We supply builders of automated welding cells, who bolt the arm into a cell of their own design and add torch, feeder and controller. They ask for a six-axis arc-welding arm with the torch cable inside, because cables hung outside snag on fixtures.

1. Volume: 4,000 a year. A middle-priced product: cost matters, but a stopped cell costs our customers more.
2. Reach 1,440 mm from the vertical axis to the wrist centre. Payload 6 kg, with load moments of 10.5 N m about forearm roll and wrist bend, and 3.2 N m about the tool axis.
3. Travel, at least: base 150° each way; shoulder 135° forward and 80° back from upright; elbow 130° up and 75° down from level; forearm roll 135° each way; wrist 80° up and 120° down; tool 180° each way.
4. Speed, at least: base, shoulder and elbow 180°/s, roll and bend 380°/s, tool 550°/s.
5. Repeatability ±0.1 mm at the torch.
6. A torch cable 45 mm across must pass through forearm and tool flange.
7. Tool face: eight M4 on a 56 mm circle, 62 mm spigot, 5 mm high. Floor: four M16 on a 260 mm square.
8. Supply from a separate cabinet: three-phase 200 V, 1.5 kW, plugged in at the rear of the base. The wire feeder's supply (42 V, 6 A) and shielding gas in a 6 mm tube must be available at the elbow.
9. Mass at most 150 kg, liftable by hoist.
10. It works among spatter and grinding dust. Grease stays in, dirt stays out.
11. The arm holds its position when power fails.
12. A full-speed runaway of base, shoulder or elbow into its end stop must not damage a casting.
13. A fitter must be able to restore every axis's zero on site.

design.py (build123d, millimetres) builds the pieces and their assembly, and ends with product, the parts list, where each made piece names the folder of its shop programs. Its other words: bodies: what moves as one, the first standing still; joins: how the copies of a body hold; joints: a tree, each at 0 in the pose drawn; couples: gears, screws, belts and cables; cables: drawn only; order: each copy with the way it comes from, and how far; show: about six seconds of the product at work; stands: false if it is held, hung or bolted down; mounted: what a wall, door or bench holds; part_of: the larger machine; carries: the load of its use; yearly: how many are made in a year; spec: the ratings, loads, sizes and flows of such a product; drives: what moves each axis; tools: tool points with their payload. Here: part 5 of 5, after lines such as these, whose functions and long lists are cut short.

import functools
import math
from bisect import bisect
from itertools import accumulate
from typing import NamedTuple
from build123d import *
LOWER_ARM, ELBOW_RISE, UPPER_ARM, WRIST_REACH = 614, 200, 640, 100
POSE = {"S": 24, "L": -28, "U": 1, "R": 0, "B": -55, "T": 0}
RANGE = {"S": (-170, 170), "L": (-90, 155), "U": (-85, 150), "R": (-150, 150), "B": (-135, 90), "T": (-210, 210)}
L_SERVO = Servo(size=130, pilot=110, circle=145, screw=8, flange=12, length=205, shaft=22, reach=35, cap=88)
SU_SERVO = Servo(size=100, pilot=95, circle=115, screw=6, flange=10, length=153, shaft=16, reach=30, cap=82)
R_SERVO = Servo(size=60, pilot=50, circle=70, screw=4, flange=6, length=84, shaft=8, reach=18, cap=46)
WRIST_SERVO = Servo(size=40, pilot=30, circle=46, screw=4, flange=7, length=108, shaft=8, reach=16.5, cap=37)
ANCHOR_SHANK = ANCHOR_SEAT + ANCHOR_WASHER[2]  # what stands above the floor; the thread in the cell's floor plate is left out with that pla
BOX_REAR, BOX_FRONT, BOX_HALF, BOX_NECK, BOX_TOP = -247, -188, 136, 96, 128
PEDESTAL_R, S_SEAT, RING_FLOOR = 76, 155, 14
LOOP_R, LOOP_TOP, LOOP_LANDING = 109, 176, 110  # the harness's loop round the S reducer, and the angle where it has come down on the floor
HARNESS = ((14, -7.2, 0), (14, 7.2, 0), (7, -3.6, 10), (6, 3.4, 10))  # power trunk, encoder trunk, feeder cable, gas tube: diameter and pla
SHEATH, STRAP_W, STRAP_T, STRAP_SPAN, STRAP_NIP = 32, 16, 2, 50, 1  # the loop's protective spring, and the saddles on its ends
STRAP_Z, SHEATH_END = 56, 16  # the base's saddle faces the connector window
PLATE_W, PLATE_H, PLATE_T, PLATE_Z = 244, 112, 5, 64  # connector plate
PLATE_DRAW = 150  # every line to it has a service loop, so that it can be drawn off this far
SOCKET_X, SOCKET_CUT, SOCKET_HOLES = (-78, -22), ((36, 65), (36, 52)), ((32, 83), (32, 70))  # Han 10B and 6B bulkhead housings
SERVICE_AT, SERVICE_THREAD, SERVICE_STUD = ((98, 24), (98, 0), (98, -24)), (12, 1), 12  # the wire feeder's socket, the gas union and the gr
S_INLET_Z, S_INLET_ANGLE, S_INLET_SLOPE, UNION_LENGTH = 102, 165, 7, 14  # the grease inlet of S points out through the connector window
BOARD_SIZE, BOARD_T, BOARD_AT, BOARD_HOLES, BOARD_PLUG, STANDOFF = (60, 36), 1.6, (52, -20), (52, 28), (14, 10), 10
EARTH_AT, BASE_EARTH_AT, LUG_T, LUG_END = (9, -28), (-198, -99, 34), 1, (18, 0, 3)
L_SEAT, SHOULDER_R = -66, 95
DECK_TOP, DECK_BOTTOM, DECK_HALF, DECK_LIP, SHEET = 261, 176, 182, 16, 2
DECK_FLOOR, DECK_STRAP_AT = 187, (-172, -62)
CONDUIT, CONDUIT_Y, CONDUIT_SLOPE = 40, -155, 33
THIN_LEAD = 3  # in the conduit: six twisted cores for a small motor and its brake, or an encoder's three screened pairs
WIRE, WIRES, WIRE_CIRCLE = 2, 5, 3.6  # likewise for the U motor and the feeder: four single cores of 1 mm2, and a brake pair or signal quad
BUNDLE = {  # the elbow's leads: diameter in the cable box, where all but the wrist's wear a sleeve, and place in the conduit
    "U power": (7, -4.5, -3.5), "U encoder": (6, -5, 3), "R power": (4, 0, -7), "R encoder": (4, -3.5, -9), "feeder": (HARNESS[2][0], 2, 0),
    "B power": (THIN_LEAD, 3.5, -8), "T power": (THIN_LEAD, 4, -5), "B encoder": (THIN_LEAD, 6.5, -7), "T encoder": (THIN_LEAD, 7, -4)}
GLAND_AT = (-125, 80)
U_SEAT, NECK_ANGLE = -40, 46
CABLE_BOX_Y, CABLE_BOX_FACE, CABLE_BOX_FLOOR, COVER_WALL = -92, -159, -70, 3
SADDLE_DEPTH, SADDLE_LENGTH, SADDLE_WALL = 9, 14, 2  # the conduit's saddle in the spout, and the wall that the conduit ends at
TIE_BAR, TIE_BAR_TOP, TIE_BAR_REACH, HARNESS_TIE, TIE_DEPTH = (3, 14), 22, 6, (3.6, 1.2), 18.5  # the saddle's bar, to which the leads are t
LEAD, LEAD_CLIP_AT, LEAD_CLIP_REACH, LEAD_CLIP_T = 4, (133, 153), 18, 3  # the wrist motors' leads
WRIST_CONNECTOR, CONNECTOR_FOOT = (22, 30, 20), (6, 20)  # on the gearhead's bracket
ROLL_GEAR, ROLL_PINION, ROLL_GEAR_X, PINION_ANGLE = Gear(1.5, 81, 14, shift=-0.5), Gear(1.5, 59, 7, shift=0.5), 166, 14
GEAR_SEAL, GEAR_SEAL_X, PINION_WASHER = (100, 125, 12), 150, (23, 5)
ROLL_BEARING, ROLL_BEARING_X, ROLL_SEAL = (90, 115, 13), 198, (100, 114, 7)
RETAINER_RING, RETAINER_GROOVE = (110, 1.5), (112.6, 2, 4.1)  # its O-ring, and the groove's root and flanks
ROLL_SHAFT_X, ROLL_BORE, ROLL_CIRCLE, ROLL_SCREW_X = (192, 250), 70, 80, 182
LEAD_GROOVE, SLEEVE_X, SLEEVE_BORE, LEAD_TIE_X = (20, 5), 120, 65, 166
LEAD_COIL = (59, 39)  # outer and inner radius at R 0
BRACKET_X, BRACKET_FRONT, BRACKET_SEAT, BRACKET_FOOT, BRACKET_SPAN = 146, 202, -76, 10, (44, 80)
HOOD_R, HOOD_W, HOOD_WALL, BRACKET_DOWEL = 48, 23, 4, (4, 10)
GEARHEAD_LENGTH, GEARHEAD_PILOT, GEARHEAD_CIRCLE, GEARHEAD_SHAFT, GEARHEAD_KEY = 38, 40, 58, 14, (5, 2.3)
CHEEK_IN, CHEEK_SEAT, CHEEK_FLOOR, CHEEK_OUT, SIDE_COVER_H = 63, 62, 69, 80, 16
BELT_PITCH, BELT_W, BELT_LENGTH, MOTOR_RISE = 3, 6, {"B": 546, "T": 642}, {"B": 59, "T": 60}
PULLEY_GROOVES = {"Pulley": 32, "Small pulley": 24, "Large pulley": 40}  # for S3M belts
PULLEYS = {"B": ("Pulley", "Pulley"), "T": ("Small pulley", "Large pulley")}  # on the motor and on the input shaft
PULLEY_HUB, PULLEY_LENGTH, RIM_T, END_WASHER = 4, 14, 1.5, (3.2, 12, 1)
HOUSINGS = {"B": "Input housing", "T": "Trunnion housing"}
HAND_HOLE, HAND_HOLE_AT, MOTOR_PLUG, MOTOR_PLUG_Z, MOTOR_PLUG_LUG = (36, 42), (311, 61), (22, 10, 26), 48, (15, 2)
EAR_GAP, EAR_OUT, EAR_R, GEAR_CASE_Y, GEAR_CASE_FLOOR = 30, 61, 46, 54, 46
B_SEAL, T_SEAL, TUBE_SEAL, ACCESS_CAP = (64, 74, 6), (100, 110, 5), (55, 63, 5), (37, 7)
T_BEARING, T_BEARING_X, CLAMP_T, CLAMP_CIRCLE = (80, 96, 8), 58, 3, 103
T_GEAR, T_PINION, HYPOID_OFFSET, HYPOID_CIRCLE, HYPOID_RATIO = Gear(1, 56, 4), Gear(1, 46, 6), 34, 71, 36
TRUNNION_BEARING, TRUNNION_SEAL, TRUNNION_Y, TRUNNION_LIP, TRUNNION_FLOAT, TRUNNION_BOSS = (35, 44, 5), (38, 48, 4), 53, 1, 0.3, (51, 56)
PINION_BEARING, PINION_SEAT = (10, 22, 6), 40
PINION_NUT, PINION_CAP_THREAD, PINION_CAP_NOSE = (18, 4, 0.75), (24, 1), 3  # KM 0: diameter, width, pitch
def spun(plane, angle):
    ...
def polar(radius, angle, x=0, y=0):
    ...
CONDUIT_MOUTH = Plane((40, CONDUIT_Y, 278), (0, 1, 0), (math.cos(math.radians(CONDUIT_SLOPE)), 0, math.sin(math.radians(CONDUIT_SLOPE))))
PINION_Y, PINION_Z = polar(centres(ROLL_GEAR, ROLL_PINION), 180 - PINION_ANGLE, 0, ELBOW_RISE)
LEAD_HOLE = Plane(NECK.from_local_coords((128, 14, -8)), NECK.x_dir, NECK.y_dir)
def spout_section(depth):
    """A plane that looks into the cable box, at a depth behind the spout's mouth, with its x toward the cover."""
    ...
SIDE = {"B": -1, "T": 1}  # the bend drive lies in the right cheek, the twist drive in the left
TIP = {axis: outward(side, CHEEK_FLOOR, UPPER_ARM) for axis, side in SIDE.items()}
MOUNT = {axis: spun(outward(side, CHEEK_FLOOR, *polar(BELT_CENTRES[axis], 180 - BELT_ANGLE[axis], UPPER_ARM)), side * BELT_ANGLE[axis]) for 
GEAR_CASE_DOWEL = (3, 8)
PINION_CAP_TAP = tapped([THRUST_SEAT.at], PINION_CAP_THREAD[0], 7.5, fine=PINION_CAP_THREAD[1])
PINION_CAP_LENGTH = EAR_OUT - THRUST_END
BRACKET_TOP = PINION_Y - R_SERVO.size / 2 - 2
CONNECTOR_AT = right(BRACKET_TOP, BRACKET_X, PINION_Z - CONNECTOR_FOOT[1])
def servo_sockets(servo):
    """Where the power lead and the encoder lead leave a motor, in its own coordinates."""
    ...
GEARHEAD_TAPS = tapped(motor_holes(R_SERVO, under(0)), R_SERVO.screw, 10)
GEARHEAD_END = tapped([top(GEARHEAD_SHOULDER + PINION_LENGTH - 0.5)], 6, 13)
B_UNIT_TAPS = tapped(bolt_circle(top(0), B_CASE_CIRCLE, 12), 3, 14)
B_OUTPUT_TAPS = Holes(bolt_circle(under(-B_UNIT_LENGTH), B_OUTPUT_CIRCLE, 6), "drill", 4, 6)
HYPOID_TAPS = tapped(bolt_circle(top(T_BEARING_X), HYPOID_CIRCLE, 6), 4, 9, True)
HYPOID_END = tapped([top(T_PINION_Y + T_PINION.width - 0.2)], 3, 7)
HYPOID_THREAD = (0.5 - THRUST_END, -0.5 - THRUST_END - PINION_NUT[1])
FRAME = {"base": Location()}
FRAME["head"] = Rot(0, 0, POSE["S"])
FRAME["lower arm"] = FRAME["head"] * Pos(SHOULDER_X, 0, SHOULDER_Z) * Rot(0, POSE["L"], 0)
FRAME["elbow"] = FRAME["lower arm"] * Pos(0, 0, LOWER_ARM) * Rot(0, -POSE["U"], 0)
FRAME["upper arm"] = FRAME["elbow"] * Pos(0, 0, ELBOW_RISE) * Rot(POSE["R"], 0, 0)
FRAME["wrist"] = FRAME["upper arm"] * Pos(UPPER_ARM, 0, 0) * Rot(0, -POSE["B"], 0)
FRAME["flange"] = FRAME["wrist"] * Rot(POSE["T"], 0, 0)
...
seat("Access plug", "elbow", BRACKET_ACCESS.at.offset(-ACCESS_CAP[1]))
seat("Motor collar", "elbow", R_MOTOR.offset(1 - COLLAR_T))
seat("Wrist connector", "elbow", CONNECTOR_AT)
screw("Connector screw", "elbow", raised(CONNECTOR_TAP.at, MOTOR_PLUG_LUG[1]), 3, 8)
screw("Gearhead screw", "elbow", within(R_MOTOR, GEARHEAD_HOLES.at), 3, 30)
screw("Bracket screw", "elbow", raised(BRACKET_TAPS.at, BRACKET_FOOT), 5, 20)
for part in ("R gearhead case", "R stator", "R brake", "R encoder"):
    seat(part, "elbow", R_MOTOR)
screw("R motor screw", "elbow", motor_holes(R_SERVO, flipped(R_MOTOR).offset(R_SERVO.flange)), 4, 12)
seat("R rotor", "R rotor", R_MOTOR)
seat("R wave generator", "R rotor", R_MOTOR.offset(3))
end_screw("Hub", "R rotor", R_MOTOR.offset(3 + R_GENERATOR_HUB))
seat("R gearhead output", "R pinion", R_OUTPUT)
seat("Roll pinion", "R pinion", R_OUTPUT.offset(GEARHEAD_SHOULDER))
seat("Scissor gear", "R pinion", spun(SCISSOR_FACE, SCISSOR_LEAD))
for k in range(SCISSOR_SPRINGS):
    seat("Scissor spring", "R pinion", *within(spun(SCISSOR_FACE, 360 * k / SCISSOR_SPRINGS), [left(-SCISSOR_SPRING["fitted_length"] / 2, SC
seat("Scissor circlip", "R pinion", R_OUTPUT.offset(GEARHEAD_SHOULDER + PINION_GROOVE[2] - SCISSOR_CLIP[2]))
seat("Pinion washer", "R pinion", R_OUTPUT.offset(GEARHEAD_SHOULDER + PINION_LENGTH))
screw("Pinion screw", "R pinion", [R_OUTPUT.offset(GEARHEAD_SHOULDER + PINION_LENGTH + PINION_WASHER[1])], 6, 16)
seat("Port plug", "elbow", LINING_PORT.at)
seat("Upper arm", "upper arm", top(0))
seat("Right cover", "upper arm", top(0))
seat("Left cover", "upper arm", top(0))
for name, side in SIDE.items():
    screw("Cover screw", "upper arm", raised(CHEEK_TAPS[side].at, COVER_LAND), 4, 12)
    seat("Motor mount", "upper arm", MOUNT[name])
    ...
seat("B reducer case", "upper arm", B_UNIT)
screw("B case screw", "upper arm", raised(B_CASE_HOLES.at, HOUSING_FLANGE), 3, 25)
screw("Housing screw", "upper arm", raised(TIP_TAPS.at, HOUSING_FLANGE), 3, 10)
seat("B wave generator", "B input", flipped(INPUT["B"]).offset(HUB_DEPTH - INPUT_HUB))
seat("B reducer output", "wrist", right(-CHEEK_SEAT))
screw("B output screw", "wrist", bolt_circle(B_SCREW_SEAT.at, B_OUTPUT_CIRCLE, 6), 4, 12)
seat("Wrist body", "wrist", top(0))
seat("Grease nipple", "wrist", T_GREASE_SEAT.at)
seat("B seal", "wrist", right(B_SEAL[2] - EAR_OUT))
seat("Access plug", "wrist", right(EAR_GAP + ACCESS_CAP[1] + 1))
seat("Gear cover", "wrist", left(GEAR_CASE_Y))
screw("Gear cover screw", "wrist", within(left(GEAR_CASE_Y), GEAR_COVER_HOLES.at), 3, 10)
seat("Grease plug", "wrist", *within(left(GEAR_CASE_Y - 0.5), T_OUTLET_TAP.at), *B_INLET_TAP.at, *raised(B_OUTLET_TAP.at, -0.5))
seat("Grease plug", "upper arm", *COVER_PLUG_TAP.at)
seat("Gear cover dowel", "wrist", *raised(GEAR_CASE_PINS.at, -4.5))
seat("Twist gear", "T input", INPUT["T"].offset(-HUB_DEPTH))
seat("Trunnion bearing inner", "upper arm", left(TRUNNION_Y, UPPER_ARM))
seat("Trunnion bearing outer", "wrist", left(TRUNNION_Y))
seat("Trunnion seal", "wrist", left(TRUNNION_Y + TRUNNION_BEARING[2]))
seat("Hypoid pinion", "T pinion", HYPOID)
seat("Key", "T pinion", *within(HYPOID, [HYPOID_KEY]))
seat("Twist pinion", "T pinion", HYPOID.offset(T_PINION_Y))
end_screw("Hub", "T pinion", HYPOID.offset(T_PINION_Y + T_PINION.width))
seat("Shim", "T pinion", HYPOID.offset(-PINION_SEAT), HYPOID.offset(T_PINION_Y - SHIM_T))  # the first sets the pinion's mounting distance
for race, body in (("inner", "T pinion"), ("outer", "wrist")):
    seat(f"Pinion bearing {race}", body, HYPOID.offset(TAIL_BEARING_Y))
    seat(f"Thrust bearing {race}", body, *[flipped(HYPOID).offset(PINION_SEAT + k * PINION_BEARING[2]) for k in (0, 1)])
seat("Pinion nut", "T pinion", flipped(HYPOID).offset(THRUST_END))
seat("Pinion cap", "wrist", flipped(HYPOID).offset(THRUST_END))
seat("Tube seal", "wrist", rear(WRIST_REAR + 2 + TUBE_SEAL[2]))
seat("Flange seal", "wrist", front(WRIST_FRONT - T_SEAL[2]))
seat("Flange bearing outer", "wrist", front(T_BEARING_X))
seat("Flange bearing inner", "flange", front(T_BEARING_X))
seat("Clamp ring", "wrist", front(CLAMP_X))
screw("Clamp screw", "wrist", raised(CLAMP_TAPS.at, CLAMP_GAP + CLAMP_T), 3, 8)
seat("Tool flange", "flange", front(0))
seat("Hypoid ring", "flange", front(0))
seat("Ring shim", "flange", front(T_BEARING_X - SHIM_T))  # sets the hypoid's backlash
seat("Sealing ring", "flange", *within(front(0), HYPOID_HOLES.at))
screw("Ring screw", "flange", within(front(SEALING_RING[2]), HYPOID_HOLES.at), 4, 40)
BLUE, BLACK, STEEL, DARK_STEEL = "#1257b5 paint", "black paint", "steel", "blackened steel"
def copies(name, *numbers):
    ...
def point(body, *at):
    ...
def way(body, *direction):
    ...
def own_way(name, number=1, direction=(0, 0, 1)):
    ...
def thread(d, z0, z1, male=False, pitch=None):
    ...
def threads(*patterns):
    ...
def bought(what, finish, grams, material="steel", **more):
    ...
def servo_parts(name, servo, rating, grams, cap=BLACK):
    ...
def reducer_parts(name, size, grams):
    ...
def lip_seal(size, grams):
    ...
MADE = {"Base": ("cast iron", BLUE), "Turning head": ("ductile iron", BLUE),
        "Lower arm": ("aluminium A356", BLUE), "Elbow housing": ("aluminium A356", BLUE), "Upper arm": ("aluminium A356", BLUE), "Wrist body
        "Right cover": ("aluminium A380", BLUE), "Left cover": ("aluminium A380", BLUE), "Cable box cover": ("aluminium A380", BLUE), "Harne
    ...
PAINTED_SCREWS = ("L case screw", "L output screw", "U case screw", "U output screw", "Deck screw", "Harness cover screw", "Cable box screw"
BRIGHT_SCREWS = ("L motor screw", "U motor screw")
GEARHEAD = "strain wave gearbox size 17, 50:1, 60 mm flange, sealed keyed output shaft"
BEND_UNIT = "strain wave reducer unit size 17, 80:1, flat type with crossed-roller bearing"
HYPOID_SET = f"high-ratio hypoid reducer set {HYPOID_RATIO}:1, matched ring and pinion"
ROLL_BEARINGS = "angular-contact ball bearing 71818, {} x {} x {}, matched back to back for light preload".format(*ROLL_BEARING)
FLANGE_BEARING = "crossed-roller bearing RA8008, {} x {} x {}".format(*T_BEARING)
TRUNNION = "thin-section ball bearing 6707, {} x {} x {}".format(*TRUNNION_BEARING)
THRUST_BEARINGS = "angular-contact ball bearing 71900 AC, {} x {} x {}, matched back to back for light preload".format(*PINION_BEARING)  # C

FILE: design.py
# Screws are of class 12.9 and go in with threadlocker. Grease rooms (motor flanges, reducer outputs, motor base, gearhead bracket, gear cover, pinion cap), plates and outer covers are closed with
# liquid gasket. Neither is drawn. The 6902 bearings are the sealed kind, and the 6900 and 6707 open. Lip seals are drawn without their oversize
PIECES = {
    **{name: {"folder": name.lower().replace(" ", "_"), "material": material, "finish": finish} for name, (material, finish) in MADE.items()},
    **{name: {"bought": f"ISO4762 M{size}x{length}", "finish": BLUE if name in PAINTED_SCREWS else STEEL if name in BRIGHT_SCREWS else DARK_STEEL} for name, (size, length) in SCREWS.items()},
    **servo_parts("S", SU_SERVO, "500 W 3.2 N m, 4500 rpm at most", 4400, "grey paint"), **reducer_parts("S", "RV-60N", 8900),
    **servo_parts("L", L_SERVO, "900 W 5.7 N m, 4500 rpm at most", 8600), **reducer_parts("L", "RV-60N", 8900),
    **servo_parts("U", SU_SERVO, "500 W 3.2 N m, 4500 rpm at most", 4400), **reducer_parts("U", "RV-25N", 3800),
    **servo_parts("R", R_SERVO, "100 W 0.32 N m, 6000 rpm at most", 900), **servo_parts("Wrist", WRIST_SERVO, "100 W 0.32 N m, 6000 rpm at most", 700),
    "R gearhead case": bought(GEARHEAD, "aluminium", 380, threads=threads(GEARHEAD_TAPS)),
    "R gearhead output": bought(GEARHEAD, STEEL, 150, threads=threads(GEARHEAD_END)),
    "R wave generator": bought(GEARHEAD, STEEL, 80),
    "B reducer case": bought(BEND_UNIT, DARK_STEEL, 290, threads=threads(B_UNIT_TAPS)),
    "B reducer output": bought(BEND_UNIT, STEEL, 100, threads=threads(B_OUTPUT_TAPS)),
    "B wave generator": bought(BEND_UNIT, STEEL, 80),
    "Hypoid ring": bought(HYPOID_SET, STEEL, 310, threads=threads(HYPOID_TAPS)),
    "Hypoid pinion": bought(HYPOID_SET, STEEL, 75, threads=[*threads(HYPOID_END), thread(PINION_BEARING[0], *HYPOID_THREAD, True, PINION_NUT[2])]),
    "Pinion nut": bought("lock nut KM 0, M10 x 0.75", STEEL, 4, threads=[thread(PINION_BEARING[0], 0, PINION_NUT[1], False, PINION_NUT[2])]),
    "Thrust bearing inner": bought(THRUST_BEARINGS, STEEL, 3), "Thrust bearing outer": bought(THRUST_BEARINGS, STEEL, 6),
    "Trunnion bearing inner": bought(TRUNNION, STEEL, 10), "Trunnion bearing outer": bought(TRUNNION, STEEL, 15),
    "Roll bearing inner": bought(ROLL_BEARINGS, STEEL, 110), "Roll bearing outer": bought(ROLL_BEARINGS, STEEL, 170),
    "Flange bearing inner": bought(FLANGE_BEARING, STEEL, 40), "Flange bearing outer": bought(FLANGE_BEARING, STEEL, 70),
    **{f"{name} bearing {race}": {"bought": f"BEARING {number}"} for name, number in (("Input", 6902), ("Pinion", 6900)) for race in ("inner", "outer")},
    **{f"{name} belt": bought(f"toothed belt S3M {length} x {BELT_W}", "black rubber", 8, "rubber CR") for name, length in BELT_LENGTH.items()},
    "Roll seal": lip_seal(ROLL_SEAL, 25), "Gear seal": lip_seal(GEAR_SEAL, 70), "B seal": lip_seal(B_SEAL, 12), "Flange seal": lip_seal(T_SEAL, 15), "Tube seal": lip_seal(TUBE_SEAL, 7),
    "Trunnion seal": lip_seal(TRUNNION_SEAL, 5),

    "Anchor screw": bought("socket-head anchor screw M16, class 12.9, 45 long, drawn down to the floor", DARK_STEEL, 80, hosted=True, threads=[thread(16, 0, -ANCHOR_SHANK, True, 2)]),
    "Anchor washer": {"bought": "ISO7089 M16", "finish": DARK_STEEL}, "Gear cover dowel": {"bought": "ISO2338 {}x{}".format(*GEAR_CASE_DOWEL)}, "Bracket dowel": {"bought": "ISO2338 {}x{}".format(*BRACKET_DOWEL)},
    "Retainer O-ring": bought("O-ring NBR {} x {}".format(*RETAINER_RING), "black rubber", 1, "rubber NBR"),
    **{f"{name} washer": bought("large washer {} x {} x {}".format(*END_WASHER), "zinc steel", 1) for name in ("Pulley", "Hub")},
    "Ring shim": bought("shim ring 80 x 85 x 0.5, chosen in steps of 0.02", STEEL, 2.5),
    "Shim": bought("shim ring 10 x 13 x 0.5, chosen in steps of 0.02", STEEL, 0.2), "Key": bought("parallel key DIN 6885 A 3 x 3 x 6", STEEL, 0.4),
    "Circlip": bought("internal circlip DIN 472 28 x 1.2", DARK_STEEL, 2, "spring steel", flexible=True),
    "Scissor circlip": bought("external circlip DIN 471 24 x 1.2", DARK_STEEL, 2, "spring steel", flexible=True),
    "Core plug": bought("cup plug DIN 443 52", BLUE, 33), "Access plug": bought("cup plug DIN 443 37", BLUE, 16),
    "Grease nipple": bought("grease nipple DIN 71412 A M6", BLUE, 3, threads=[thread(6, 0, -5.5, True)]),
    **{name: bought("taper screw plug DIN 906 M6 x 1", finish, 1, threads=[thread(6, 0, -6, True)]) for name, finish in (("Grease plug", BLUE), ("Port plug", DARK_STEEL))},
    "Grease union": bought("push-in union for grease tube 6, taper thread M6 x 1", "nickel", 6, "brass", threads=[thread(6, 0, -7, True)]),
    "Conduit screw": {"bought": "ISO4026 M6x8", "finish": BLUE},
    "Conduit bush": bought("two-piece ribbed end sleeve for corrugated conduit 40", "black plastic", 18, "PA6"),
    "Lead clip": bought("screw-on right-angle cable clamp for a bundle of 10", "black plastic", 2, "PA6"), "Lead tie": bought("cable tie 4.8 x 300", "black plastic", 2, "PA6"),
    **{half: bought("keyed and latched wire-to-wire connector pair, 12 poles, 250 V 5 A, with a screw lug on the plug", "white plastic", 3, "PA6") for half in ("Motor plug", "Lead socket")},
    "Wrist connector": bought("keyed and latched wire-to-wire connector pair, 24 poles, 250 V 5 A, on a clip-on screw foot", "white plastic", 12, "PA6"),
    **{name: bought(what, "nickel", 15, "brass", threads=[thread(SERVICE_THREAD[0], 0, -SERVICE_STUD, True, SERVICE_THREAD[1])])
       for name, what in (("Feeder socket", "panel socket M12 x 1, hybrid, 4 poles of 6 A and 4 for signals, keyed"), ("Gas union", "push-in bulkhead union M12 x 1 for tube 6"),
                          ("Bulkhead nipple", "push-in bulkhead union M12 x 1 for grease tube 6, with nipple DIN 71412 A"))},
    "Sealing ring": bought("sealing washer DIN 7603 A 4 x 8", "copper", 0.3, "copper"),
    "Earth lug": bought("ring terminal DIN 46234 5-6", "zinc steel", 2, "copper"),
    "Harness saddle": bought("two-hole pipe saddle 32", "zinc steel", 26),
    "Conduit saddle": bought("saddle for corrugated conduit 40, with tie bar", "black plastic", 8, "PA6"), "Harness tie": bought("cable tie 3.6 x 140", "black plastic", 0.5, "PA6"),
    "Grommet": bought("slit cable grommet for a hole of 28, bore 14", "black rubber", 9, "rubber CR"),
    "Cable gland": bought("split cable gland M32 with slit four-hole insert, for leads with their plugs on", "black plastic", 25, "PA6", threads=[thread(32, 0, -10, True, 1.5)]),
    "Gland nut": bought("gland lock nut M32 x 1.5", "black plastic", 4, "PA6", threads=[thread(32, 0, 5, False, 1.5)]),
    "Power socket": bought("bulkhead connector Han 10B, 42 poles, 250 V 10 A, keyed, with earth", "grey paint", 210, "aluminium"),
    "Cable socket": bought("bulkhead connector Han 6B, 24 poles, 250 V 10 A, keyed, with earth", "grey paint", 160, "aluminium"),
    "Board spacer": bought("hexagon spacer M3 x 10, male and female", "brass", 2, "brass", threads=[thread(3, 0, -PLATE_T, True), thread(3, STANDOFF, STANDOFF - 7)]),
    "Battery pack": bought("encoder backup battery 3.6 V 4 Ah, primary, fused, in holder with plug", "black plastic", 50, "ABS"),
}
PIECES["Pinion cap"]["threads"] = [thread(PINION_CAP_THREAD[0], PINION_CAP_NOSE, PINION_CAP_LENGTH, True, PINION_CAP_THREAD[1])]
PIECES["Wrist body"]["threads"] = threads(PINION_CAP_TAP)

BODIES = {body: [f"{name}-{k + 1}" for name, seats in SEATS.items() for k, (owner, _) in enumerate(seats) if owner == body] for body in FRAME}

# The pulley rims are staked after pressing
PRESSED = [("Core plug-1", "Lower arm-1"), ("Core plug-2", "Lower arm-1"), ("Roll seal-1", "Roll retainer-1"),
           *[(f"{name} dowel-1", f"{name} reducer carrier-1") for name in MAIN],
           *[(copy, "Roll shaft-1") for copy in copies("Roll bearing inner")],
           *[(race, f"Input shaft-{k // 2 + 1}") for k, race in enumerate(copies("Input bearing inner"))],
           *[(copy, "Elbow housing-1") for copy in ("Gear seal-1", *copies("Bracket dowel"))], ("Access plug-1", "Gearhead bracket-1"), ("Lead sleeve-1", "Roll shaft-1"), ("Motor collar-1", "R stator-1"),
           *[(rim, f"{name}-{k // 2 + 1}") for name in PULLEY_GROOVES for k, rim in enumerate(copies(f"{name} rim"))],
           *[(copy, "Wrist body-1") for copy in ("B seal-1", "Tube seal-1", "Flange seal-1", "Access plug-2", *copies("Gear cover dowel"))],
           ("Trunnion bearing outer-1", "Gear cover-1"), ("Trunnion seal-1", "Gear cover-1")]


def hinge(name, on, moves, at, axis):
    joint = {"name": name, "type": "hinge", "on": on, "moves": moves, "at": point(moves, *at), "axis": way(moves, *axis)}
    return {**joint, "range": [end - POSE[name] for end in RANGE[name]]} if name in RANGE else joint


def spindle(body, on, plane):
    return hinge(body, on, body, plane.origin, plane.z_dir)


# The ranges are the controller's. Beyond them the head's lug meets the stop bar at S 171.5 each way, the arm's dog meets the upright at L -92 and 157,
# and the elbow's lug meets the arm's upper dog at U -90 and 150.5.
JOINTS = [hinge("S", "base", "head", (0, 0, S_SEAT), (0, 0, 1)), hinge("L", "head", "lower arm", (0, L_SEAT, 0), (0, 1, 0)),
          hinge("U", "lower arm", "elbow", (0, U_SEAT, 0), (0, -1, 0)), hinge("R", "elbow", "upper arm", (ROLL_BEARING_X + ROLL_BEARING[2], 0, 0), (1, 0, 0)),
          hinge("B", "upper arm", "wrist", (0, -CHEEK_SEAT + 16, 0), (0, -1, 0)), hinge("T", "wrist", "flange", (T_BEARING_X + 4, 0, 0), (1, 0, 0)),
          *[spindle(f"{name} rotor", axis.housing, axis.motor) for name, axis in MAIN.items()],
          spindle("R pinion", "elbow", R_MOTOR.offset(GEARHEAD_LENGTH)), spindle("R rotor", "elbow", R_MOTOR),
          spindle("B input", "upper arm", TIP["B"]), spindle("B rotor", "upper arm", MOUNT["B"]),
          spindle("T pinion", "wrist", HYPOID.offset(GEAR_CASE_FLOOR)), spindle("T rotor", "upper arm", MOUNT["T"]),
          spindle("T input", "wrist", TIP["T"].offset(-15))]  # it runs in the cheek's two bearings, on the B axis; its turn is counted from the wrist, whose pinion it drives

COUPLES = [*[{"follows": f"{name} rotor", "drive": name, "ratio": axis.ratio * (1 if name == "S" else -1), "between": [f"{name} input gear-1", f"{name} reducer carrier-1"], "unit": True} for name, axis in MAIN.items()],
           {"follows": "R pinion", "drive": "R", "ratio": -ROLL_GEAR.teeth / ROLL_PINION.teeth, "between": ["Roll pinion-1", "Roll gear-1"]},
           {"follows": "R rotor", "drive": "R pinion", "ratio": -50, "between": ["R wave generator-1", "R gearhead output-1"], "unit": True},
           {"follows": "B input", "drive": "B", "ratio": -80, "between": ["B wave generator-1", "B reducer output-1"], "unit": True},
           {"follows": "B rotor", "drive": "B input", "between": ["Pulley-1", "Pulley-2"], "belt": "B belt-1"},
           {"follows": "T pinion", "drive": "T", "ratio": HYPOID_RATIO, "between": ["Hypoid pinion-1", "Hypoid ring-1"], "unit": True},  # sold as a pair, with no case of its own
           {"follows": "T input", "drive": "T pinion", "ratio": -T_PINION.teeth / T_GEAR.teeth, "between": ["Twist gear-1", "Twist pinion-1"]},
           {"follows": "T rotor", "drive": "T input", "between": ["Small pulley-1", "Large pulley-1"], "belt": "T belt-1"}]


# ---------------------------------------------------------------- order of assembly
def first(*names):
    return {"put": [name if name[-1].isdigit() else f"{name}-1" for name in names]}


def put(name, *numbers, side=1, travel=None):
    """Puts copies in along their own axis."""
    return {"put": copies(name, *numbers), "from": own_way(name, numbers[0] if numbers else 1, (0, 0, side)), "travel": travel or SCREWS[name][1] + 60}


def group(name, steps, direction, travel):
    return [{"group": name, "steps": steps}, {"put": [f"@{name}"], "from": direction, "travel": travel}]


def motor(name, number=1):
    return [f"{name} {part}-{number}" for part in ("stator", "brake", "encoder", "rotor")]


def fit_reducer(name):
    steps = [first(f"{name} reducer case", f"{name} reducer carrier"), put(f"{name} O-ring", side=-1, travel=20), put(f"{name} dowel", travel=20)]
    return [*group(f"{name} reducer", steps, own_way(f"{name} reducer case"), 160), put(f"{name} case screw")]


def fit_motor(name):
    steps = [first(*motor(name)), put(f"{name} input gear", travel=40), put(f"{name} gear screw")]
    return [*group(f"{name} motor", steps, own_way(f"{name} stator", 1, (0, 0, -1)), 400), put(f"{name} motor screw", travel=220)]


def fit_end_screw(name, number, travel=None):
    return [put(f"{name} washer", number, travel=travel or 10), put(f"{name} screw", number, travel=travel)]


def fit_pulley(name, number):
    steps = [first(f"{name}-{number}"), *[put(f"{name} rim", rim, side=-1, travel=10) for rim in (2 * number - 1, 2 * number)]]
    return group(f"{name.lower()} {number}", steps, own_way(name, number), 25)


def fit_input(name, k, *more):
    """The housing with its shaft. Its spigot centres the wrist before any screw is tightened."""
    out = own_way(HOUSINGS[name])
    shaft = [first(HOUSINGS[name]), bearing("Input", 2 * k - 1, -1, 25), bearing("Input", 2 * k, -1, 20), put("Circlip", k, side=-1, travel=10), put("Input shaft", k, side=-1, travel=40),
             *[{"put": [f"Key-{n}"], "path": [[3 * v for v in own_way("Key", n)], [20 * side * v for v in out]]} for n, side in ((2 * k - 1, -1), (2 * k, 1))]]
    return group(f"{name} input", [*shaft, *more], out, 50)


def fit_wrist_drive(name, k):
    four = range(4 * k - 3, 4 * k + 1)
    drive = [first(*motor("Wrist", k)), put("Motor mount", k, travel=25), put("Wrist motor screw", *four)]
    driver, driven = PULLEYS[name]
    return [*group(f"{name} motor", drive, own_way("Motor mount", k), 130), put("Mount screw", *four),
            {**put("Motor plug", k, travel=35), "put": [f"Motor plug-{k}", f"Lead socket-{k}"]}, put("Plug screw", k),
            *fit_pulley(driver, 1), *fit_end_screw("Pulley", 2 * k - 1), *fit_pulley(driven, len(SEATS[driven])), *fit_end_screw("Pulley", 2 * k),
            {"put": [f"{name} belt-1"], "in_place": "wound"}]  # the endless belt slides on together with both pulleys


def bearing(name, number=1, side=1, travel=40):
    return {**put(f"{name} bearing outer", number, side=side, travel=travel), "put": [f"{name} bearing {race}-{number}" for race in ("inner", "outer")]}


def shell(name, body, direction, travel):
    return {"put": [f"{name}-1"], "from": way(body, *direction), "travel": travel}


ROLL_DRIVE_STEPS = [
    first("Gearhead bracket"), put("Grease plug", 6, travel=15),
    *group("scissor pinion", [first("Roll pinion"), {"put": copies("Scissor spring"), "from": own_way("Roll pinion"), "travel": 15}, put("Scissor gear", travel=15), put("Scissor circlip", travel=10)],
           way("elbow", 0, 1, 0), 80),
    {**put("R gearhead case", side=-1, travel=45), "put": ["R gearhead case-1", "R gearhead output-1"]}, put("Gearhead screw"),
    put("Pinion washer", travel=25), put("Pinion screw"), put("Access plug", 1, travel=15),
    *group("R motor", [first(*motor("R")), put("Motor collar", travel=30), put("R wave generator", travel=25), *fit_end_screw("Hub", 1)], own_way("R stator", 1, (0, 0, -1)), 30),
    put("R motor screw", travel=115)]

WRIST_STEPS = [
    first("Wrist body"), put("B seal", travel=15),
    {**put("B reducer case", travel=35), "put": ["B reducer case-1", "B reducer output-1"]}, put("B output screw", travel=110), put("Tube seal", side=-1, travel=60),
    *group("hypoid shaft", [first("Hypoid pinion"), put("Shim", 1, side=-1, travel=25), bearing("Thrust", 1), bearing("Thrust", 2), put("Pinion nut", travel=10)], own_way("Pinion nut"), 120),
    put("Pinion cap", travel=15), bearing("Pinion"), put("Shim", 2, travel=15), {"put": ["Key-5"], "path": [[3 * v for v in own_way("Key", 5)], [20 * v for v in own_way("Hypoid pinion")]]},
    put("Twist pinion", travel=20), *fit_end_screw("Hub", 4), put("Twist gear", travel=20), put("Gear cover dowel", travel=15),
    *group("gear cover", [first("Gear cover"), bearing("Trunnion"), put("Trunnion seal", travel=15)], own_way("Gear cover"), 25), put("Gear cover screw"),
    put("Hypoid ring", travel=45), put("Ring shim", travel=30), bearing("Flange"), put("Clamp ring", travel=20), put("Clamp screw"), put("Flange seal", travel=15), put("Tool flange", travel=65),
    put("Sealing ring", travel=20), put("Ring screw"), put("Grease nipple", 2, travel=15), put("Grease plug", 7, travel=15), put("Grease plug", 9, travel=15)]

# The robot is built on a stand that is open from below, and anchored last. The harness is laid before the saddles and the covers go on.
ORDER = [
    first("Base"), put("Stop bumper", travel=45), put("Bumper screw"), put("Grease union", travel=220), put("Harness guide", travel=150), put("Guide screw"),
    *group("head", [first("Turning head"), put("Blanking screw", 1), put("Motor base", travel=80), *fit_reducer("S")], [0, 0, 1], 80), put("S output screw", travel=150), *fit_motor("S"),
    put("Grease plug", 1, travel=350),
    *fit_reducer("L"), *group("lower arm", [first("Lower arm"), put("Core plug", travel=20)], way("head", 0, -1, 0), 140), put("L load ring", travel=25), put("L output screw"),
    *fit_motor("L"), put("Grease nipple", 1, travel=30), put("Grease plug", 2, travel=20),
    *group("elbow", [
        first("Elbow housing"), put("Blanking screw", 2), *fit_reducer("U"), put("Grease plug", 4, travel=20), put("Feeder socket", 2, travel=20), put("Gas union", 2, travel=14),
        *group("roll shaft", [first("Roll shaft"), bearing("Roll", 2, -1), bearing("Roll", 1, -1)], own_way("Roll shaft"), 50),
        *group("retainer", [first("Roll retainer"), put("Roll seal", travel=15), put("Retainer O-ring", side=-1, travel=10), put("Grease plug", 5, travel=15)], own_way("Roll retainer"), 35), put("Retainer screw"),
        put("Roll gear", side=-1, travel=140), put("Roll gear screw", travel=140), put("Gear seal", travel=70),
        put("Bracket dowel", travel=30), *group("roll drive", ROLL_DRIVE_STEPS, way("elbow", 0, -1, 0), 60),
        put("Bracket screw"), put("Port plug", travel=20)], way("elbow", 0, 1, 0), 130),
    put("U load ring", travel=50), put("U output screw"), put("Grease plug", 3, travel=50), *fit_motor("U"),
    shell("Upper arm", "upper arm", (1, 0, 0), 20), put("Roll bolt", travel=240),
    *group("lead sleeve", [first("Lead sleeve"), put("Lead tie", side=-1, travel=60)], way("elbow", -1, 0, 0), 160), put("Lead clip", travel=40), put("Clip screw"),
    put("Wrist connector", travel=30), put("Connector screw"),
    put("Rear cap", travel=120), put("Cap screw"), shell("Liner", "elbow", (-1, 0, 0), 260), put("Liner screw"),
    *group("wrist", WRIST_STEPS, way("upper arm", 1, 0, 0), 130), *fit_input("T", 2), *fit_end_screw("Hub", 3, 30),  # the driver passes through the B unit and its grease inlet
    *fit_input("B", 1, put("B wave generator", travel=15), *fit_end_screw("Hub", 2)), put("B case screw"), put("Housing screw"),
    put("Access plug", 2, travel=20), put("Grease plug", 8, travel=20), *fit_wrist_drive("B", 1), *fit_wrist_drive("T", 2),
    shell("Right cover", "upper arm", (0, -1, 0), 25), put("Cover screw", *range(1, 11)), shell("Left cover", "upper arm", (0, 1, 0), 25), put("Cover screw", *range(11, 23)),
    put("Grease plug", 10, travel=15),
    put("Grommet", travel=20), put("Conduit saddle", travel=50), put("Saddle screw"), put("Conduit bush", travel=35), put("Conduit screw", travel=20),
    {"put": ["Harness tie-1"], "in_place": "tied"},
    put("Harness saddle", 2, travel=90), put("Harness screw", 3, 4, travel=90),
    put("Harness saddle", 1, travel=170), put("Harness screw", 1, 2, travel=170), put("Earth lug", 2, travel=60), put("Earth screw", 2),
    shell("Cable box cover", "elbow", (0, -1, 0), 75), put("Cable box screw", travel=85), put("Port cover", travel=20), put("Port screw"),
    shell("Harness cover", "lower arm", (0, -1, 0), 20), put("Harness cover screw"),
    put("Long zero cover", travel=10), put("Zero cover screw", 1, 2), put("Short zero cover", travel=10), put("Zero cover screw", 3, 4, 5, 6, travel=20),
    *group("deck cover", [first("Deck cover"), put("Cable gland", travel=20), put("Gland nut", travel=15)], [0, 0, 1], 30), put("Deck screw"), put("Lead guard", travel=40), put("Guard screw"),
    *group("connector plate", [first("Connector plate"), put("Power socket", travel=25), put("Cable socket", travel=25), put("Socket screw"), put("Feeder socket", 1, travel=20), put("Gas union", 1, travel=20),
                               put("Bulkhead nipple", travel=20), put("Earth lug", 1, travel=20), put("Earth screw", 1), put("Board spacer", travel=10),
                               put("Battery board", travel=10), put("Board screw"), put("Battery pack", travel=20), put("Battery screw")], [-1, 0, 0], PLATE_DRAW), put("Plate screw"),
    *[{"put": copies(name, *numbers), "path": [[0, 0, 50], [0, side * 100, 0]]} for name in ("Anchor washer", "Anchor screw") for side, numbers in ((-1, (1, 2)), (1, (3, 4)))]]


# ---------------------------------------------------------------- cables
SERVICE_LOOPS = {  # behind each fitting of the connector plate, arcs of (x, y, radius, from angle, to angle, and the height at start, middle and end)
    "Power socket": [(-155, -25, 48, -85, 190, 100, 107, 80), (-151, -29, 47, 245, 335, 64, 60, 56)],
    "Cable socket": [(-166, 26, 50, -75, 180, 39, 22, 20), (-165, -19, 48, 190, 330, 31, 48, 56)],
    "Feeder socket": [(-130, 49, 24, 90, -90, 78, 80, 74), (-149, -2, 27, 100, 175, 64, 60, 62), (-141, -30, 36, 190, 335, 64, 70, 68)],
    "Gas union": [(-132, 52, 25, 95, -90, 85, 92, 84), (-158, 1, 28, 100, 170, 77, 79, 80), (-147, -24, 35, 190, 330, 76, 77, 70)],
    "Bulkhead nipple": [(-165, 55, 26, -120, 250, 109, 111, 95)],
    "Earth lug": [(-108, -60, 17, -90, 90, 33, 30, 24), (-175, -78, 27, 90, 160, 20, 20, 29)]}
DECK_TURNS = {"S": [(-136, -86, 28, 230, 360, 216, 234, 243), (-150, -84, 28, 230, 360, 215, 240, 246)],  # likewise, for the power and the encoder lead
              "L": [(-133, -101, 30, 230, 360, 221, 227, 225), (-147, -100, 36, 225, 360, 218, 233, 229)]}
LINES = ("power", "encoder", "feeder", "gas")  # in the order of HARNESS


def cable(d, *through, finish="black rubber"):
    """A cable through stations (body, point, direction), each in the frame of its body."""
    return {"d": d, "finish": finish, "through": [[body, point(body, *at), way(body, *direction)] for body, at, direction in through]}


def plug(body, motor_at, servo, k):
    """The last station of a lead: the power socket (0) or the encoder socket (1) of a motor."""
    socket = within(motor_at, servo_sockets(servo))[k]
    return body, tuple(socket.origin), tuple(-socket.z_dir)


def on_loop(body, angle, z, sense, rise=0):
    """A section of the harness on the ring round the S reducer, heading anticlockwise (sense 1) or clockwise."""
    return body, Plane((*polar(LOOP_R, angle), z), (*polar(1, angle), 0), (*polar(sense, angle + 90), rise))


def in_deck(at, heading, rise=0):
    return "head", Plane(at, (*polar(1, heading - 90), 0), (*polar(1, heading), rise))


def sheath_way():
    """From the base's saddle to the deck's the greased harness runs in a coil of spring wire, which keeps it together and carries it.
    It doubles back in a bend of five trunk diameters that rolls round the S reducer at half the head's pace."""
    low, bend = RING_FLOOR + SHEATH / 2, 15 + POSE["S"] / 2
    radius, (_, saddle) = (LOOP_TOP - low) / 2, on_loop("base", 180, STRAP_Z, -1)
    rolling = [on_loop("base", bend - math.degrees(radius * sin / LOOP_R), low + radius * (1 - cos), -cos, sin) for cos, sin in (polar(1, angle) for angle in range(0, 181, 30))]
    return [("base", saddle.offset(-SHEATH_END)), ("base", saddle), on_loop("base", (180 + LOOP_LANDING) / 2, (STRAP_Z + low) / 2, -1, -0.3),
            *[on_loop("base", angle, low, -1) for angle in (LOOP_LANDING, (LOOP_LANDING + bend) / 2)], *rolling, *[on_loop("head", angle, LOOP_TOP, 1) for angle in (45, 90, 135)],
            in_deck((-126, 28, 198), 226, 0.35), in_deck((-160, -14, 205), 240), *[in_deck((DECK_STRAP_AT[0], DECK_STRAP_AT[1] - past, DECK_FLOOR + SHEATH / 2), 270) for past in (0, SHEATH_END)]]


def in_bundle(k, body, section):
    return body, tuple(section.from_local_coords(HARNESS[k][1:])), tuple(section.z_dir)


def curl(body, x, y, radius, start, end, *heights):
    """Stations on an arc between two angles, seen from above, that follows three heights."""
    (z0, z1, z2), count, length = heights, math.ceil(abs(end - start) / 30), radius * math.radians(abs(end - start))
    rise, bow = 4 * z1 - 3 * z0 - z2, 2 * (z0 + z2) - 4 * z1
    places = [(n / count, start + (end - start) * n / count) for n in range(count + 1)]
    return [(body, (*polar(radius, angle, x, y), z0 + rise * t + bow * t * t), (*polar(math.copysign(1, end - start), angle + 90), (rise + 2 * bow * t) / length)) for t, angle in places]


def service_loop(name):
    return [station for arc in SERVICE_LOOPS[name] for station in curl("base", *arc)]


def fitting_end(name, number, sense):
    """The station at the inner end of a feeder socket or gas union, heading out of it (sense 1) or into it."""
    body, at = SEATS[name][number - 1]
    return body, tuple(at.offset(-SERVICE_STUD).origin), tuple(-sense * at.z_dir)


def trunk(k, name):
    """A line of the harness: from the connector plate through its service loop and the protective spring to just beyond the deck's saddle."""
    start = ("base", (BOX_REAR + 14 - PLATE_T, SOCKET_X[k], PLATE_Z), (1, 0, 0)) if k < 2 else fitting_end(name, 1, 1)
    return cable(HARNESS[k][0], start, *service_loop(name), *[in_bundle(k, *section) for section in sheath_way()])


def grease_tube():
    (_, union), = SEATS["Grease union"]
    return cable(6, fitting_end("Bulkhead nipple", 1, 1), *service_loop("Bulkhead nipple"), ("base", tuple(union.offset(UNION_LENGTH).origin), tuple(-union.z_dir)), finish="white plastic")


def deck_lead(name, k, dx, dy, *over):
    """A motor lead that branches off beyond the deck's saddle, turns back, and leaves the deck through the gland."""
    x, y, radius = GLAND_AT[0] + dx, GLAND_AT[1] + dy, 32 + dy
    rising = [((x, *polar(radius, angle - 90, y - radius, DECK_TOP - 5)), (0, *polar(1, angle))) for angle in (0, 45, 90)]
    return cable(8 - 2 * k, in_bundle(k, *sheath_way()[-1]), *curl("head", *DECK_TURNS[name][k]),
                 *[("head", at, direction) for at, direction in [*rising, ((x, y, DECK_TOP + 26), (0, 0, 1)), *over]], plug("head", MAIN[name].motor, MAIN[name].servo, k))


def on_arm(at, heading):
    """A section of the conduit beside the lower arm, with its x away from the arm."""
    return "lower arm", Plane(at, Vector(0, 1, 0).cross(Vector(heading)).cross(Vector(heading)), heading)


def conduit_way():
    """From the head's bush round the shoulder hub, under the lower arm's cover, and over the elbow hub to the saddle in the spout."""
    return [*[("head", spun(CONDUIT_MOUTH.offset(out), 180)) for out in (-24, 10)],
            on_arm((-4, -208, -4), (0.5, -0.1, 0.87)), on_arm((-22, -172, 106), (-0.52, 0.52, 0.68)), on_arm((-73, -126, 192), (-0.25, 0.08, 1)),
            on_arm((-74, -127, 400), (0.05, 0, 1)), on_arm((-61, -126, 478), (0.25, -0.05, 1)), on_arm((-14, -156, 620), (0.45, -0.05, 0.9)),
            *[("elbow", spout_section(depth)) for depth in (-4, SADDLE_DEPTH + SADDLE_LENGTH / 2)]]

def in_conduit(name, body, section, aside=(0, 0)):
    return body, tuple(section.from_local_coords(Vector(BUNDLE[name][1:]) + Vector(aside))), tuple(section.z_dir)


def conduit_line(name, k, d, aside=(0, 0)):
    """A thin lead or wire of trunk k, or the gas tube: on through the deck and the conduit to the tie in the cable box"""
    sections = [in_deck((-146, -132, 208), 320, 0.15), in_deck((-66, CONDUIT_Y + 2, 224), 358, 0.25), *conduit_way()[:-1], ("elbow", spout_section(TIE_DEPTH))]
    return cable(d, in_bundle(k, *sheath_way()[-1]), *[in_conduit(name, *section, aside) for section in sections])


def box_lead(name, *through):
    """A lead that goes on from under that tie."""
    return cable(BUNDLE[name][0], *[in_conduit(name, "elbow", spout_section(TIE_DEPTH + past)) for past in (0, HARNESS_TIE[0])], *through)


def elbow_lead(k):
    """A lead of the U motor: from the cable box under the liner, down the neck, through the grommet in its back and round to the motor."""
    lane, end = 7 * k - 3.4, plug("elbow", MAIN["U"].motor, SU_SERVO, k)
    x, y, _ = end[1]
    out = [("elbow", tuple(LEAD_HOLE.from_local_coords((lane, 0, depth))), tuple(LEAD_HOLE.z_dir)) for depth in (-12, -2)]
    crest = LEAD_HOLE.from_local_coords((lane, 0, 19)) + Vector(0, 24, 0)
    return box_lead(f"U {LINES[k]}", ("elbow", (121, -72, 183 - 8 * k), (0, 1, -0.2)), ("elbow", (121, -16 - 6 * k, 152 - 5 * k), (0.1, 0.7, -0.7)), ("elbow", (120, 12 - 9 * k, 104), (-0.3, 0, -1)),
                 *out, ("elbow", tuple(crest), (0, 1, 0)), ("elbow", (x + 22, y - 18, 56), (0.5, 0.3, -0.8)), ("elbow", (x + 64, y, 2), (0, 0, -1)), ("elbow", (x + 31, y, -14), (-1, 0, 0.65)), end)


def roll_lead(k):
    """A lead of the R motor: out of the cable box through the motor's collar, and along the motor to its plug."""
    end = plug("elbow", R_MOTOR, R_SERVO, k)
    _, y, z = end[1]
    return box_lead(f"R {LINES[k]}", ("elbow", (124, y - 3 - 7 * k, z - 14), (0, 0.3, 1)), ("elbow", (110, y, z), (-1, 0, 0)), end)


def service_lead(k):
    """The feeder cable (0) or the gas tube (1): from the conduit over the R gearhead to its fitting."""
    x, y = 122 + 9 * k, PINION_Y - R_SERVO.size / 2 - 6
    return box_lead(LINES[2 + k], ("elbow", (x, y, PINION_Z - 25), (0, 0, 1)), ("elbow", (x, y, PINION_Z + 20), (0, 0, 1)),
                 ("elbow", (x + 10 - 8 * k, PINION_Y, 265 + 12 * k), (0, 1, 0.2)), fitting_end(("Feeder socket", "Gas union")[k], 2, -1))


def in_plug(name, k, depth, sense):
    """A station at the inner or the outer face of a wrist motor's plug."""
    return "upper arm", (HAND_HOLE_AT[0] + 5 - 10 * k, SIDE[name] * (CHEEK_FLOOR + 1.5 + depth), MOTOR_PLUG_Z), (0, sense * SIDE[name], 0)


def in_connector(across, end, height):
    """A station at the upper (1) or the lower (-1) end of the wrist's connector, heading down."""
    return "elbow", tuple(CONNECTOR_AT.from_local_coords((across, end * WRIST_CONNECTOR[1] / 2, height))), (0, 0, -1)


def wrist_feed(name, k):
    """A wrist motor's power (0) or encoder (1) lead: up the cable box's outer side, and over into the wrist's connector."""
    lane = SIDE[name] * (THIN_LEAD + 0.2) / 2
    end, radius = in_connector(4 - lane, 1, 11 + 5.5 * k), 17 - lane
    x, y, z = end[1]
    over = [("elbow", (x - radius * (1 + cos), y, z + radius * sin), (sin, 0, cos)) for cos, sin in (polar(1, angle) for angle in range(0, 180, 30))]
    return box_lead(f"{name} {LINES[k]}", ("elbow", (113 + 3 * k + lane, -137 - 7 * k, 186), (0.2, -0.6, 1)), *over, end)


def wrist_lead(name, k):
    """A lead of the wrist's harness, from its connector in the cable box. Between the clip and the tie it lies in a flat coil of 2.7 turns round the sleeve, which winds up and opens as R turns.
    From the tie on it turns with the shaft, in the covered groove, and it ends at the socket in the hand hole."""
    side, drum, groove = SIDE[name], (ROLL_BORE + LEAD) / 2, (ROLL_BORE + LEAD_GROOVE[1]) / 2
    lane = side * (2.1 + 4.2 * k)
    x, z = LEAD_CLIP_AT[0] + 1 + lane, LEAD_CLIP_AT[1] + LEAD_CLIP_REACH
    angles = range(225, 1126, 60)
    coil = [(x, *polar(LEAD_COIL[0] - (LEAD_COIL[0] - LEAD_COIL[1]) * n / (len(angles) - 1), angle)) for n, angle in enumerate(angles)]
    turns = [("elbow", (x, y, ELBOW_RISE + z), (0, *polar(1, angle + 90))) for (x, y, z), angle in zip(coil, angles)]
    return cable(LEAD, in_connector(4 * side, -1, 13 - 6 * k), ("elbow", (BRACKET_X - 4 + 3 * side, BRACKET_TOP + 13, z + 5 * k - 6), (-0.25, 1, 0)),
                 ("elbow", (LEAD_CLIP_AT[0] + 2 * side, CABLE_BOX_FLOOR - 4, z + 4 * k - 2), (0, 1, 0)), *turns,
                 *[("upper arm", (along, lane, up), (1, 0, 0)) for along, up in ((LEAD_TIE_X, drum), (ROLL_SCREW_X, groove), (ROLL_SHAFT_X[1], groove))],
                 ("upper arm", (278, lane, 46), (1, 0, 0.2)), in_plug(name, k, 6 - MOTOR_PLUG[2], 1))


def flying_lead(name, k):
    """A wrist motor's own lead: back across the motor room, out of the hand hole on the motor's side, and into its plug there."""
    side, (x, _, z) = SIDE[name], MOUNT[name].origin
    hole, high = HAND_HOLE_AT[0] + 5 - 10 * k, MOTOR_PLUG_Z + 26
    across = {"B": [((hole + 16, -50 + 5 * k, high + 4), (1, 0, 0.1)), ((x - 24, -50 + 5 * k, high + 8), (1, 0, 0)), ((x - 3 - 5 * k, -30, z + 26), (0, 1, 0)),
                    ((x + 16 * k - 8, 40, z + 26), (0, 1, 0)), ((x + 16 * k - 8, 53, z + 13), (0, 0, -1))],
              "T": [((x - 34 - 5 * k, -38, z + 5 - 8 * k), (0, -1, 0)), ((x - 20 + 4 * k, -52 - 5 * k, z + 2 - 5 * k), (1, 0, 0))]}[name]
    out = [((hole, side * (CHEEK_OUT + 9), high - 13), (0, 0, 1)), ((hole, side * (CHEEK_OUT - 4), high), (0, -side, 0)), ((hole, side * CHEEK_IN, high), (0, -side, 0))]
    return cable(LEAD, in_plug(name, k, 6, 1), *[("upper arm", at, direction) for at, direction in out + across], plug("upper arm", MOUNT[name], WRIST_SERVO, k))


def jumper(d, start, end, depth, finish):
    """A short lead that arches behind the connector plate between two points (piece, x, y, z)."""
    a, b = (SEATS[name][0][1].from_local_coords(tuple(at)) for name, *at in (start, end))
    crown = Vector(BOX_REAR + depth, (a.Y + b.Y) / 2, (a.Z + b.Z) / 2)
    return cable(d, ("base", tuple(a), (1, 0, 0)), ("base", tuple(crown), (0, b.Y - a.Y, b.Z - a.Z)), ("base", tuple(b), (-1, 0, 0)), finish=finish)


def earth_lead(k, *over):
    """From the power connector's earth contact to the lug on the connector plate (0) or on the base (1)."""
    lug, start = SEATS["Earth lug"][k][1], (BOX_REAR + 14 - PLATE_T, SOCKET_X[0] + 3 - 6 * k, PLATE_Z - 20)
    return cable(4, ("base", start, (1, 0, 0)), *over, ("base", tuple(lug.from_local_coords(LUG_END)), tuple(-lug.x_dir)), finish="green plastic")


# Rails, all from the controller cabinet through the two base connectors:
#   motors    three-phase 200 V PWM, one amplifier each, on 10 A pins: S and U 4 A (12 A peak, two pins a phase), L 7 A (20 A peak, three), R, B and T 0.9 A (2.8 A peak, one): 30 pins
#   brakes    24 V DC, 2.4 A in all, each from its own output of the cabinet's brake board, with two returns: 8 pins, so 38 of 42 are taken; they close without power
#   encoders  5 V DC, 0.9 A in all, with a serial line to the servo board; backed at 3.6 V, 0.1 mA, by the battery pack through the battery board
#   feeder    42 V DC, 6 A at most, and the shock sensor's contact, from the welding source: socket to socket, base to elbow, beside the shielding gas's tube
# The power trunk (connector 1) carries motor phases, brakes and earth, the encoder trunk (connector 2) the encoders. The S and L leads branch off in the deck.
# The sleeves of both trunks and of the feeder cable end there. The thin leads and wires in them, fine-stranded and insulated with ETFE, run on uncut, singly and greased, through the conduit
# to the cable box, where the U, R and feeder leads are sleeved again and the wrist's own harness plugs in.
# Each motor has a power-and-brake lead and an encoder lead, on keyed plugs; those of B and T sit in the hand holes under the side covers.
# The cabinet's breaker and the amplifiers' current limits guard these rails; the battery has its own fuse. Each motor's earth wire bonds the link that carries it,
# and the connector plate and the base have a lug each, on a spot that is masked for painting.
# The stop buttons are on cabinet and pendant: they drop the amplifiers' contactors and the brake supply. The arm has no fan and no other sensor.
CABLES = [
    *[trunk(k, name) for k, name in enumerate(("Power socket", "Cable socket", "Feeder socket", "Gas union"))], grease_tube(),
    cable(SHEATH, *[(body, tuple(at.origin), tuple(at.z_dir)) for body, at in sheath_way()], finish=STEEL),
    # The conduit is a corrugated hose of thin polyurethane. A helix of spring wire in its wall keeps its bore round in the bends
    cable(CONDUIT, *[(body, tuple(at.origin), tuple(at.z_dir)) for body, at in conduit_way()], finish="black plastic"),
    *[conduit_line(name, k, WIRE, polar(WIRE_CIRCLE / 2, 360 * n / WIRES)) for name, k in (("U power", 0), ("feeder", 2)) for n in range(WIRES)],
    *[conduit_line(f"{axis} {LINES[k]}", k, THIN_LEAD) for k, axes in enumerate(("RBT", "URBT")) for axis in axes], conduit_line("gas", 3, HARNESS[3][0]),
    deck_lead("S", 0, 4, -4, ((-118, 46, 314), (0, -1, 0))), deck_lead("S", 1, -5, -4, ((-116, 42, 324), (0.35, -1, 0.3))),
    deck_lead("L", 0, 4, 5, ((-85, 92, 312), (1, 0.15, 0)), ((0, 106, 322), (1, 0.1, 0.4)), ((36, 112, 415), (0, 0, 1))),
    deck_lead("L", 1, -5, 4, ((-90, 100, 322), (1, 0.3, 0)), ((15, 130, 340), (1, 0.3, 0.5)), ((60, 156, 420), (0, 0, 1))),
    *[lead(k) for lead in (elbow_lead, roll_lead, service_lead) for k in (0, 1)],
    *[lead(name, k) for lead in (wrist_feed, wrist_lead, flying_lead) for name in SIDE for k in (0, 1)],
    *[jumper(1.6, ("Battery pack", pole, 0, 17), ("Battery board", -BOARD_PLUG[0] - pin, -BOARD_PLUG[1], BOARD_T), 34, finish) for pole, pin, finish in ((20, 0, "red plastic"), (-20, 2.5, "black plastic"))],
    *[jumper(3, ("Battery board", BOARD_PLUG[0], y, BOARD_T), ("Connector plate", SOCKET_X[1] + 10, -y - 10, PLATE_T - 14), 32, "black plastic") for y in (-BOARD_PLUG[1], BOARD_PLUG[1])],
    earth_lead(0, ("base", (BOX_REAR + 29, -54, 43), (0, 1, 0)), ("base", (BOX_REAR + 20, -14, 42), (-0.25, 1, 0.1))), earth_lead(1, *service_loop("Earth lug")),
]


def move(seconds, **angles):
    return {"move": {name: angle - POSE[name] for name, angle in angles.items()}, "seconds": seconds}


product = {
    "name": "Six-axis hollow-wrist arc-welding robot, 1440 mm reach",
    "yearly": 4000,
    "pieces": PIECES,
    "bodies": BODIES,
    "joins": [*[[a, b, "press"] for a, b in PRESSED], ["Lead tie-1", "Lead sleeve-1", "tie"], ["Harness tie-1", "Conduit saddle-1", "tie"]],
    "joints": JOINTS,
    "couples": COUPLES,
    "drives": [{"joint": "S", "by": ["S stator-1", "S rotor-1"], "rated": 260, "peak": 730, "speed": 230, "brake": True},
               {"joint": "L", "by": ["L stator-1", "L rotor-1"], "rated": 550, "peak": 1400, "speed": 200, "brake": True},
               {"joint": "U", "by": ["U stator-1", "U rotor-1"], "rated": 245, "peak": 610, "speed": 230, "brake": True},
               {"joint": "R", "by": ["R stator-1", "R rotor-1"], "rated": 15.3, "peak": 45, "speed": 430, "brake": True},
               {"joint": "B", "by": ["Wrist stator-1", "Wrist rotor-1"], "rated": 15, "peak": 29, "speed": 430, "brake": True},
               {"joint": "T", "by": ["Wrist stator-2", "Wrist rotor-2"], "rated": 8.5, "peak": 25, "speed": 630, "brake": True, "with": "B"}],
    "tools": [{"on": "Tool flange-1", "at": point("flange", WRIST_REACH, 0, 0), "payload_kg": 6}],
    "carries": [{"on": ["Tool flange-1"], "newtons": 60}],
    "cables": CABLES,
    "order": ORDER,
    "show": [move(1.6, S=-35, L=35, U=10, R=-40, B=-70, T=-120), move(1.1, S=0, L=18, U=-12, R=0, B=-60, T=0), move(1.1, S=35, L=35, U=10, R=40, B=-70, T=120),
             move(1.3, S=90, L=-10, U=25, R=120, B=45, T=200), move(1.3, **POSE)],
    "stands": False,
    "mounted": ["Base-1"],
    "part_of": "welding cell",
    "spec": {"grams": 130000, "volts": 200, "watts": 1500, "mates": [["Base-1", "holes 260"], ["Tool flange-1", "PCD 56"]],
             "loads": [{"joint": "R", "newton_metres": 10.5}, {"joint": "B", "newton_metres": 10.5}, {"joint": "T", "newton_metres": 3.2}]},
}
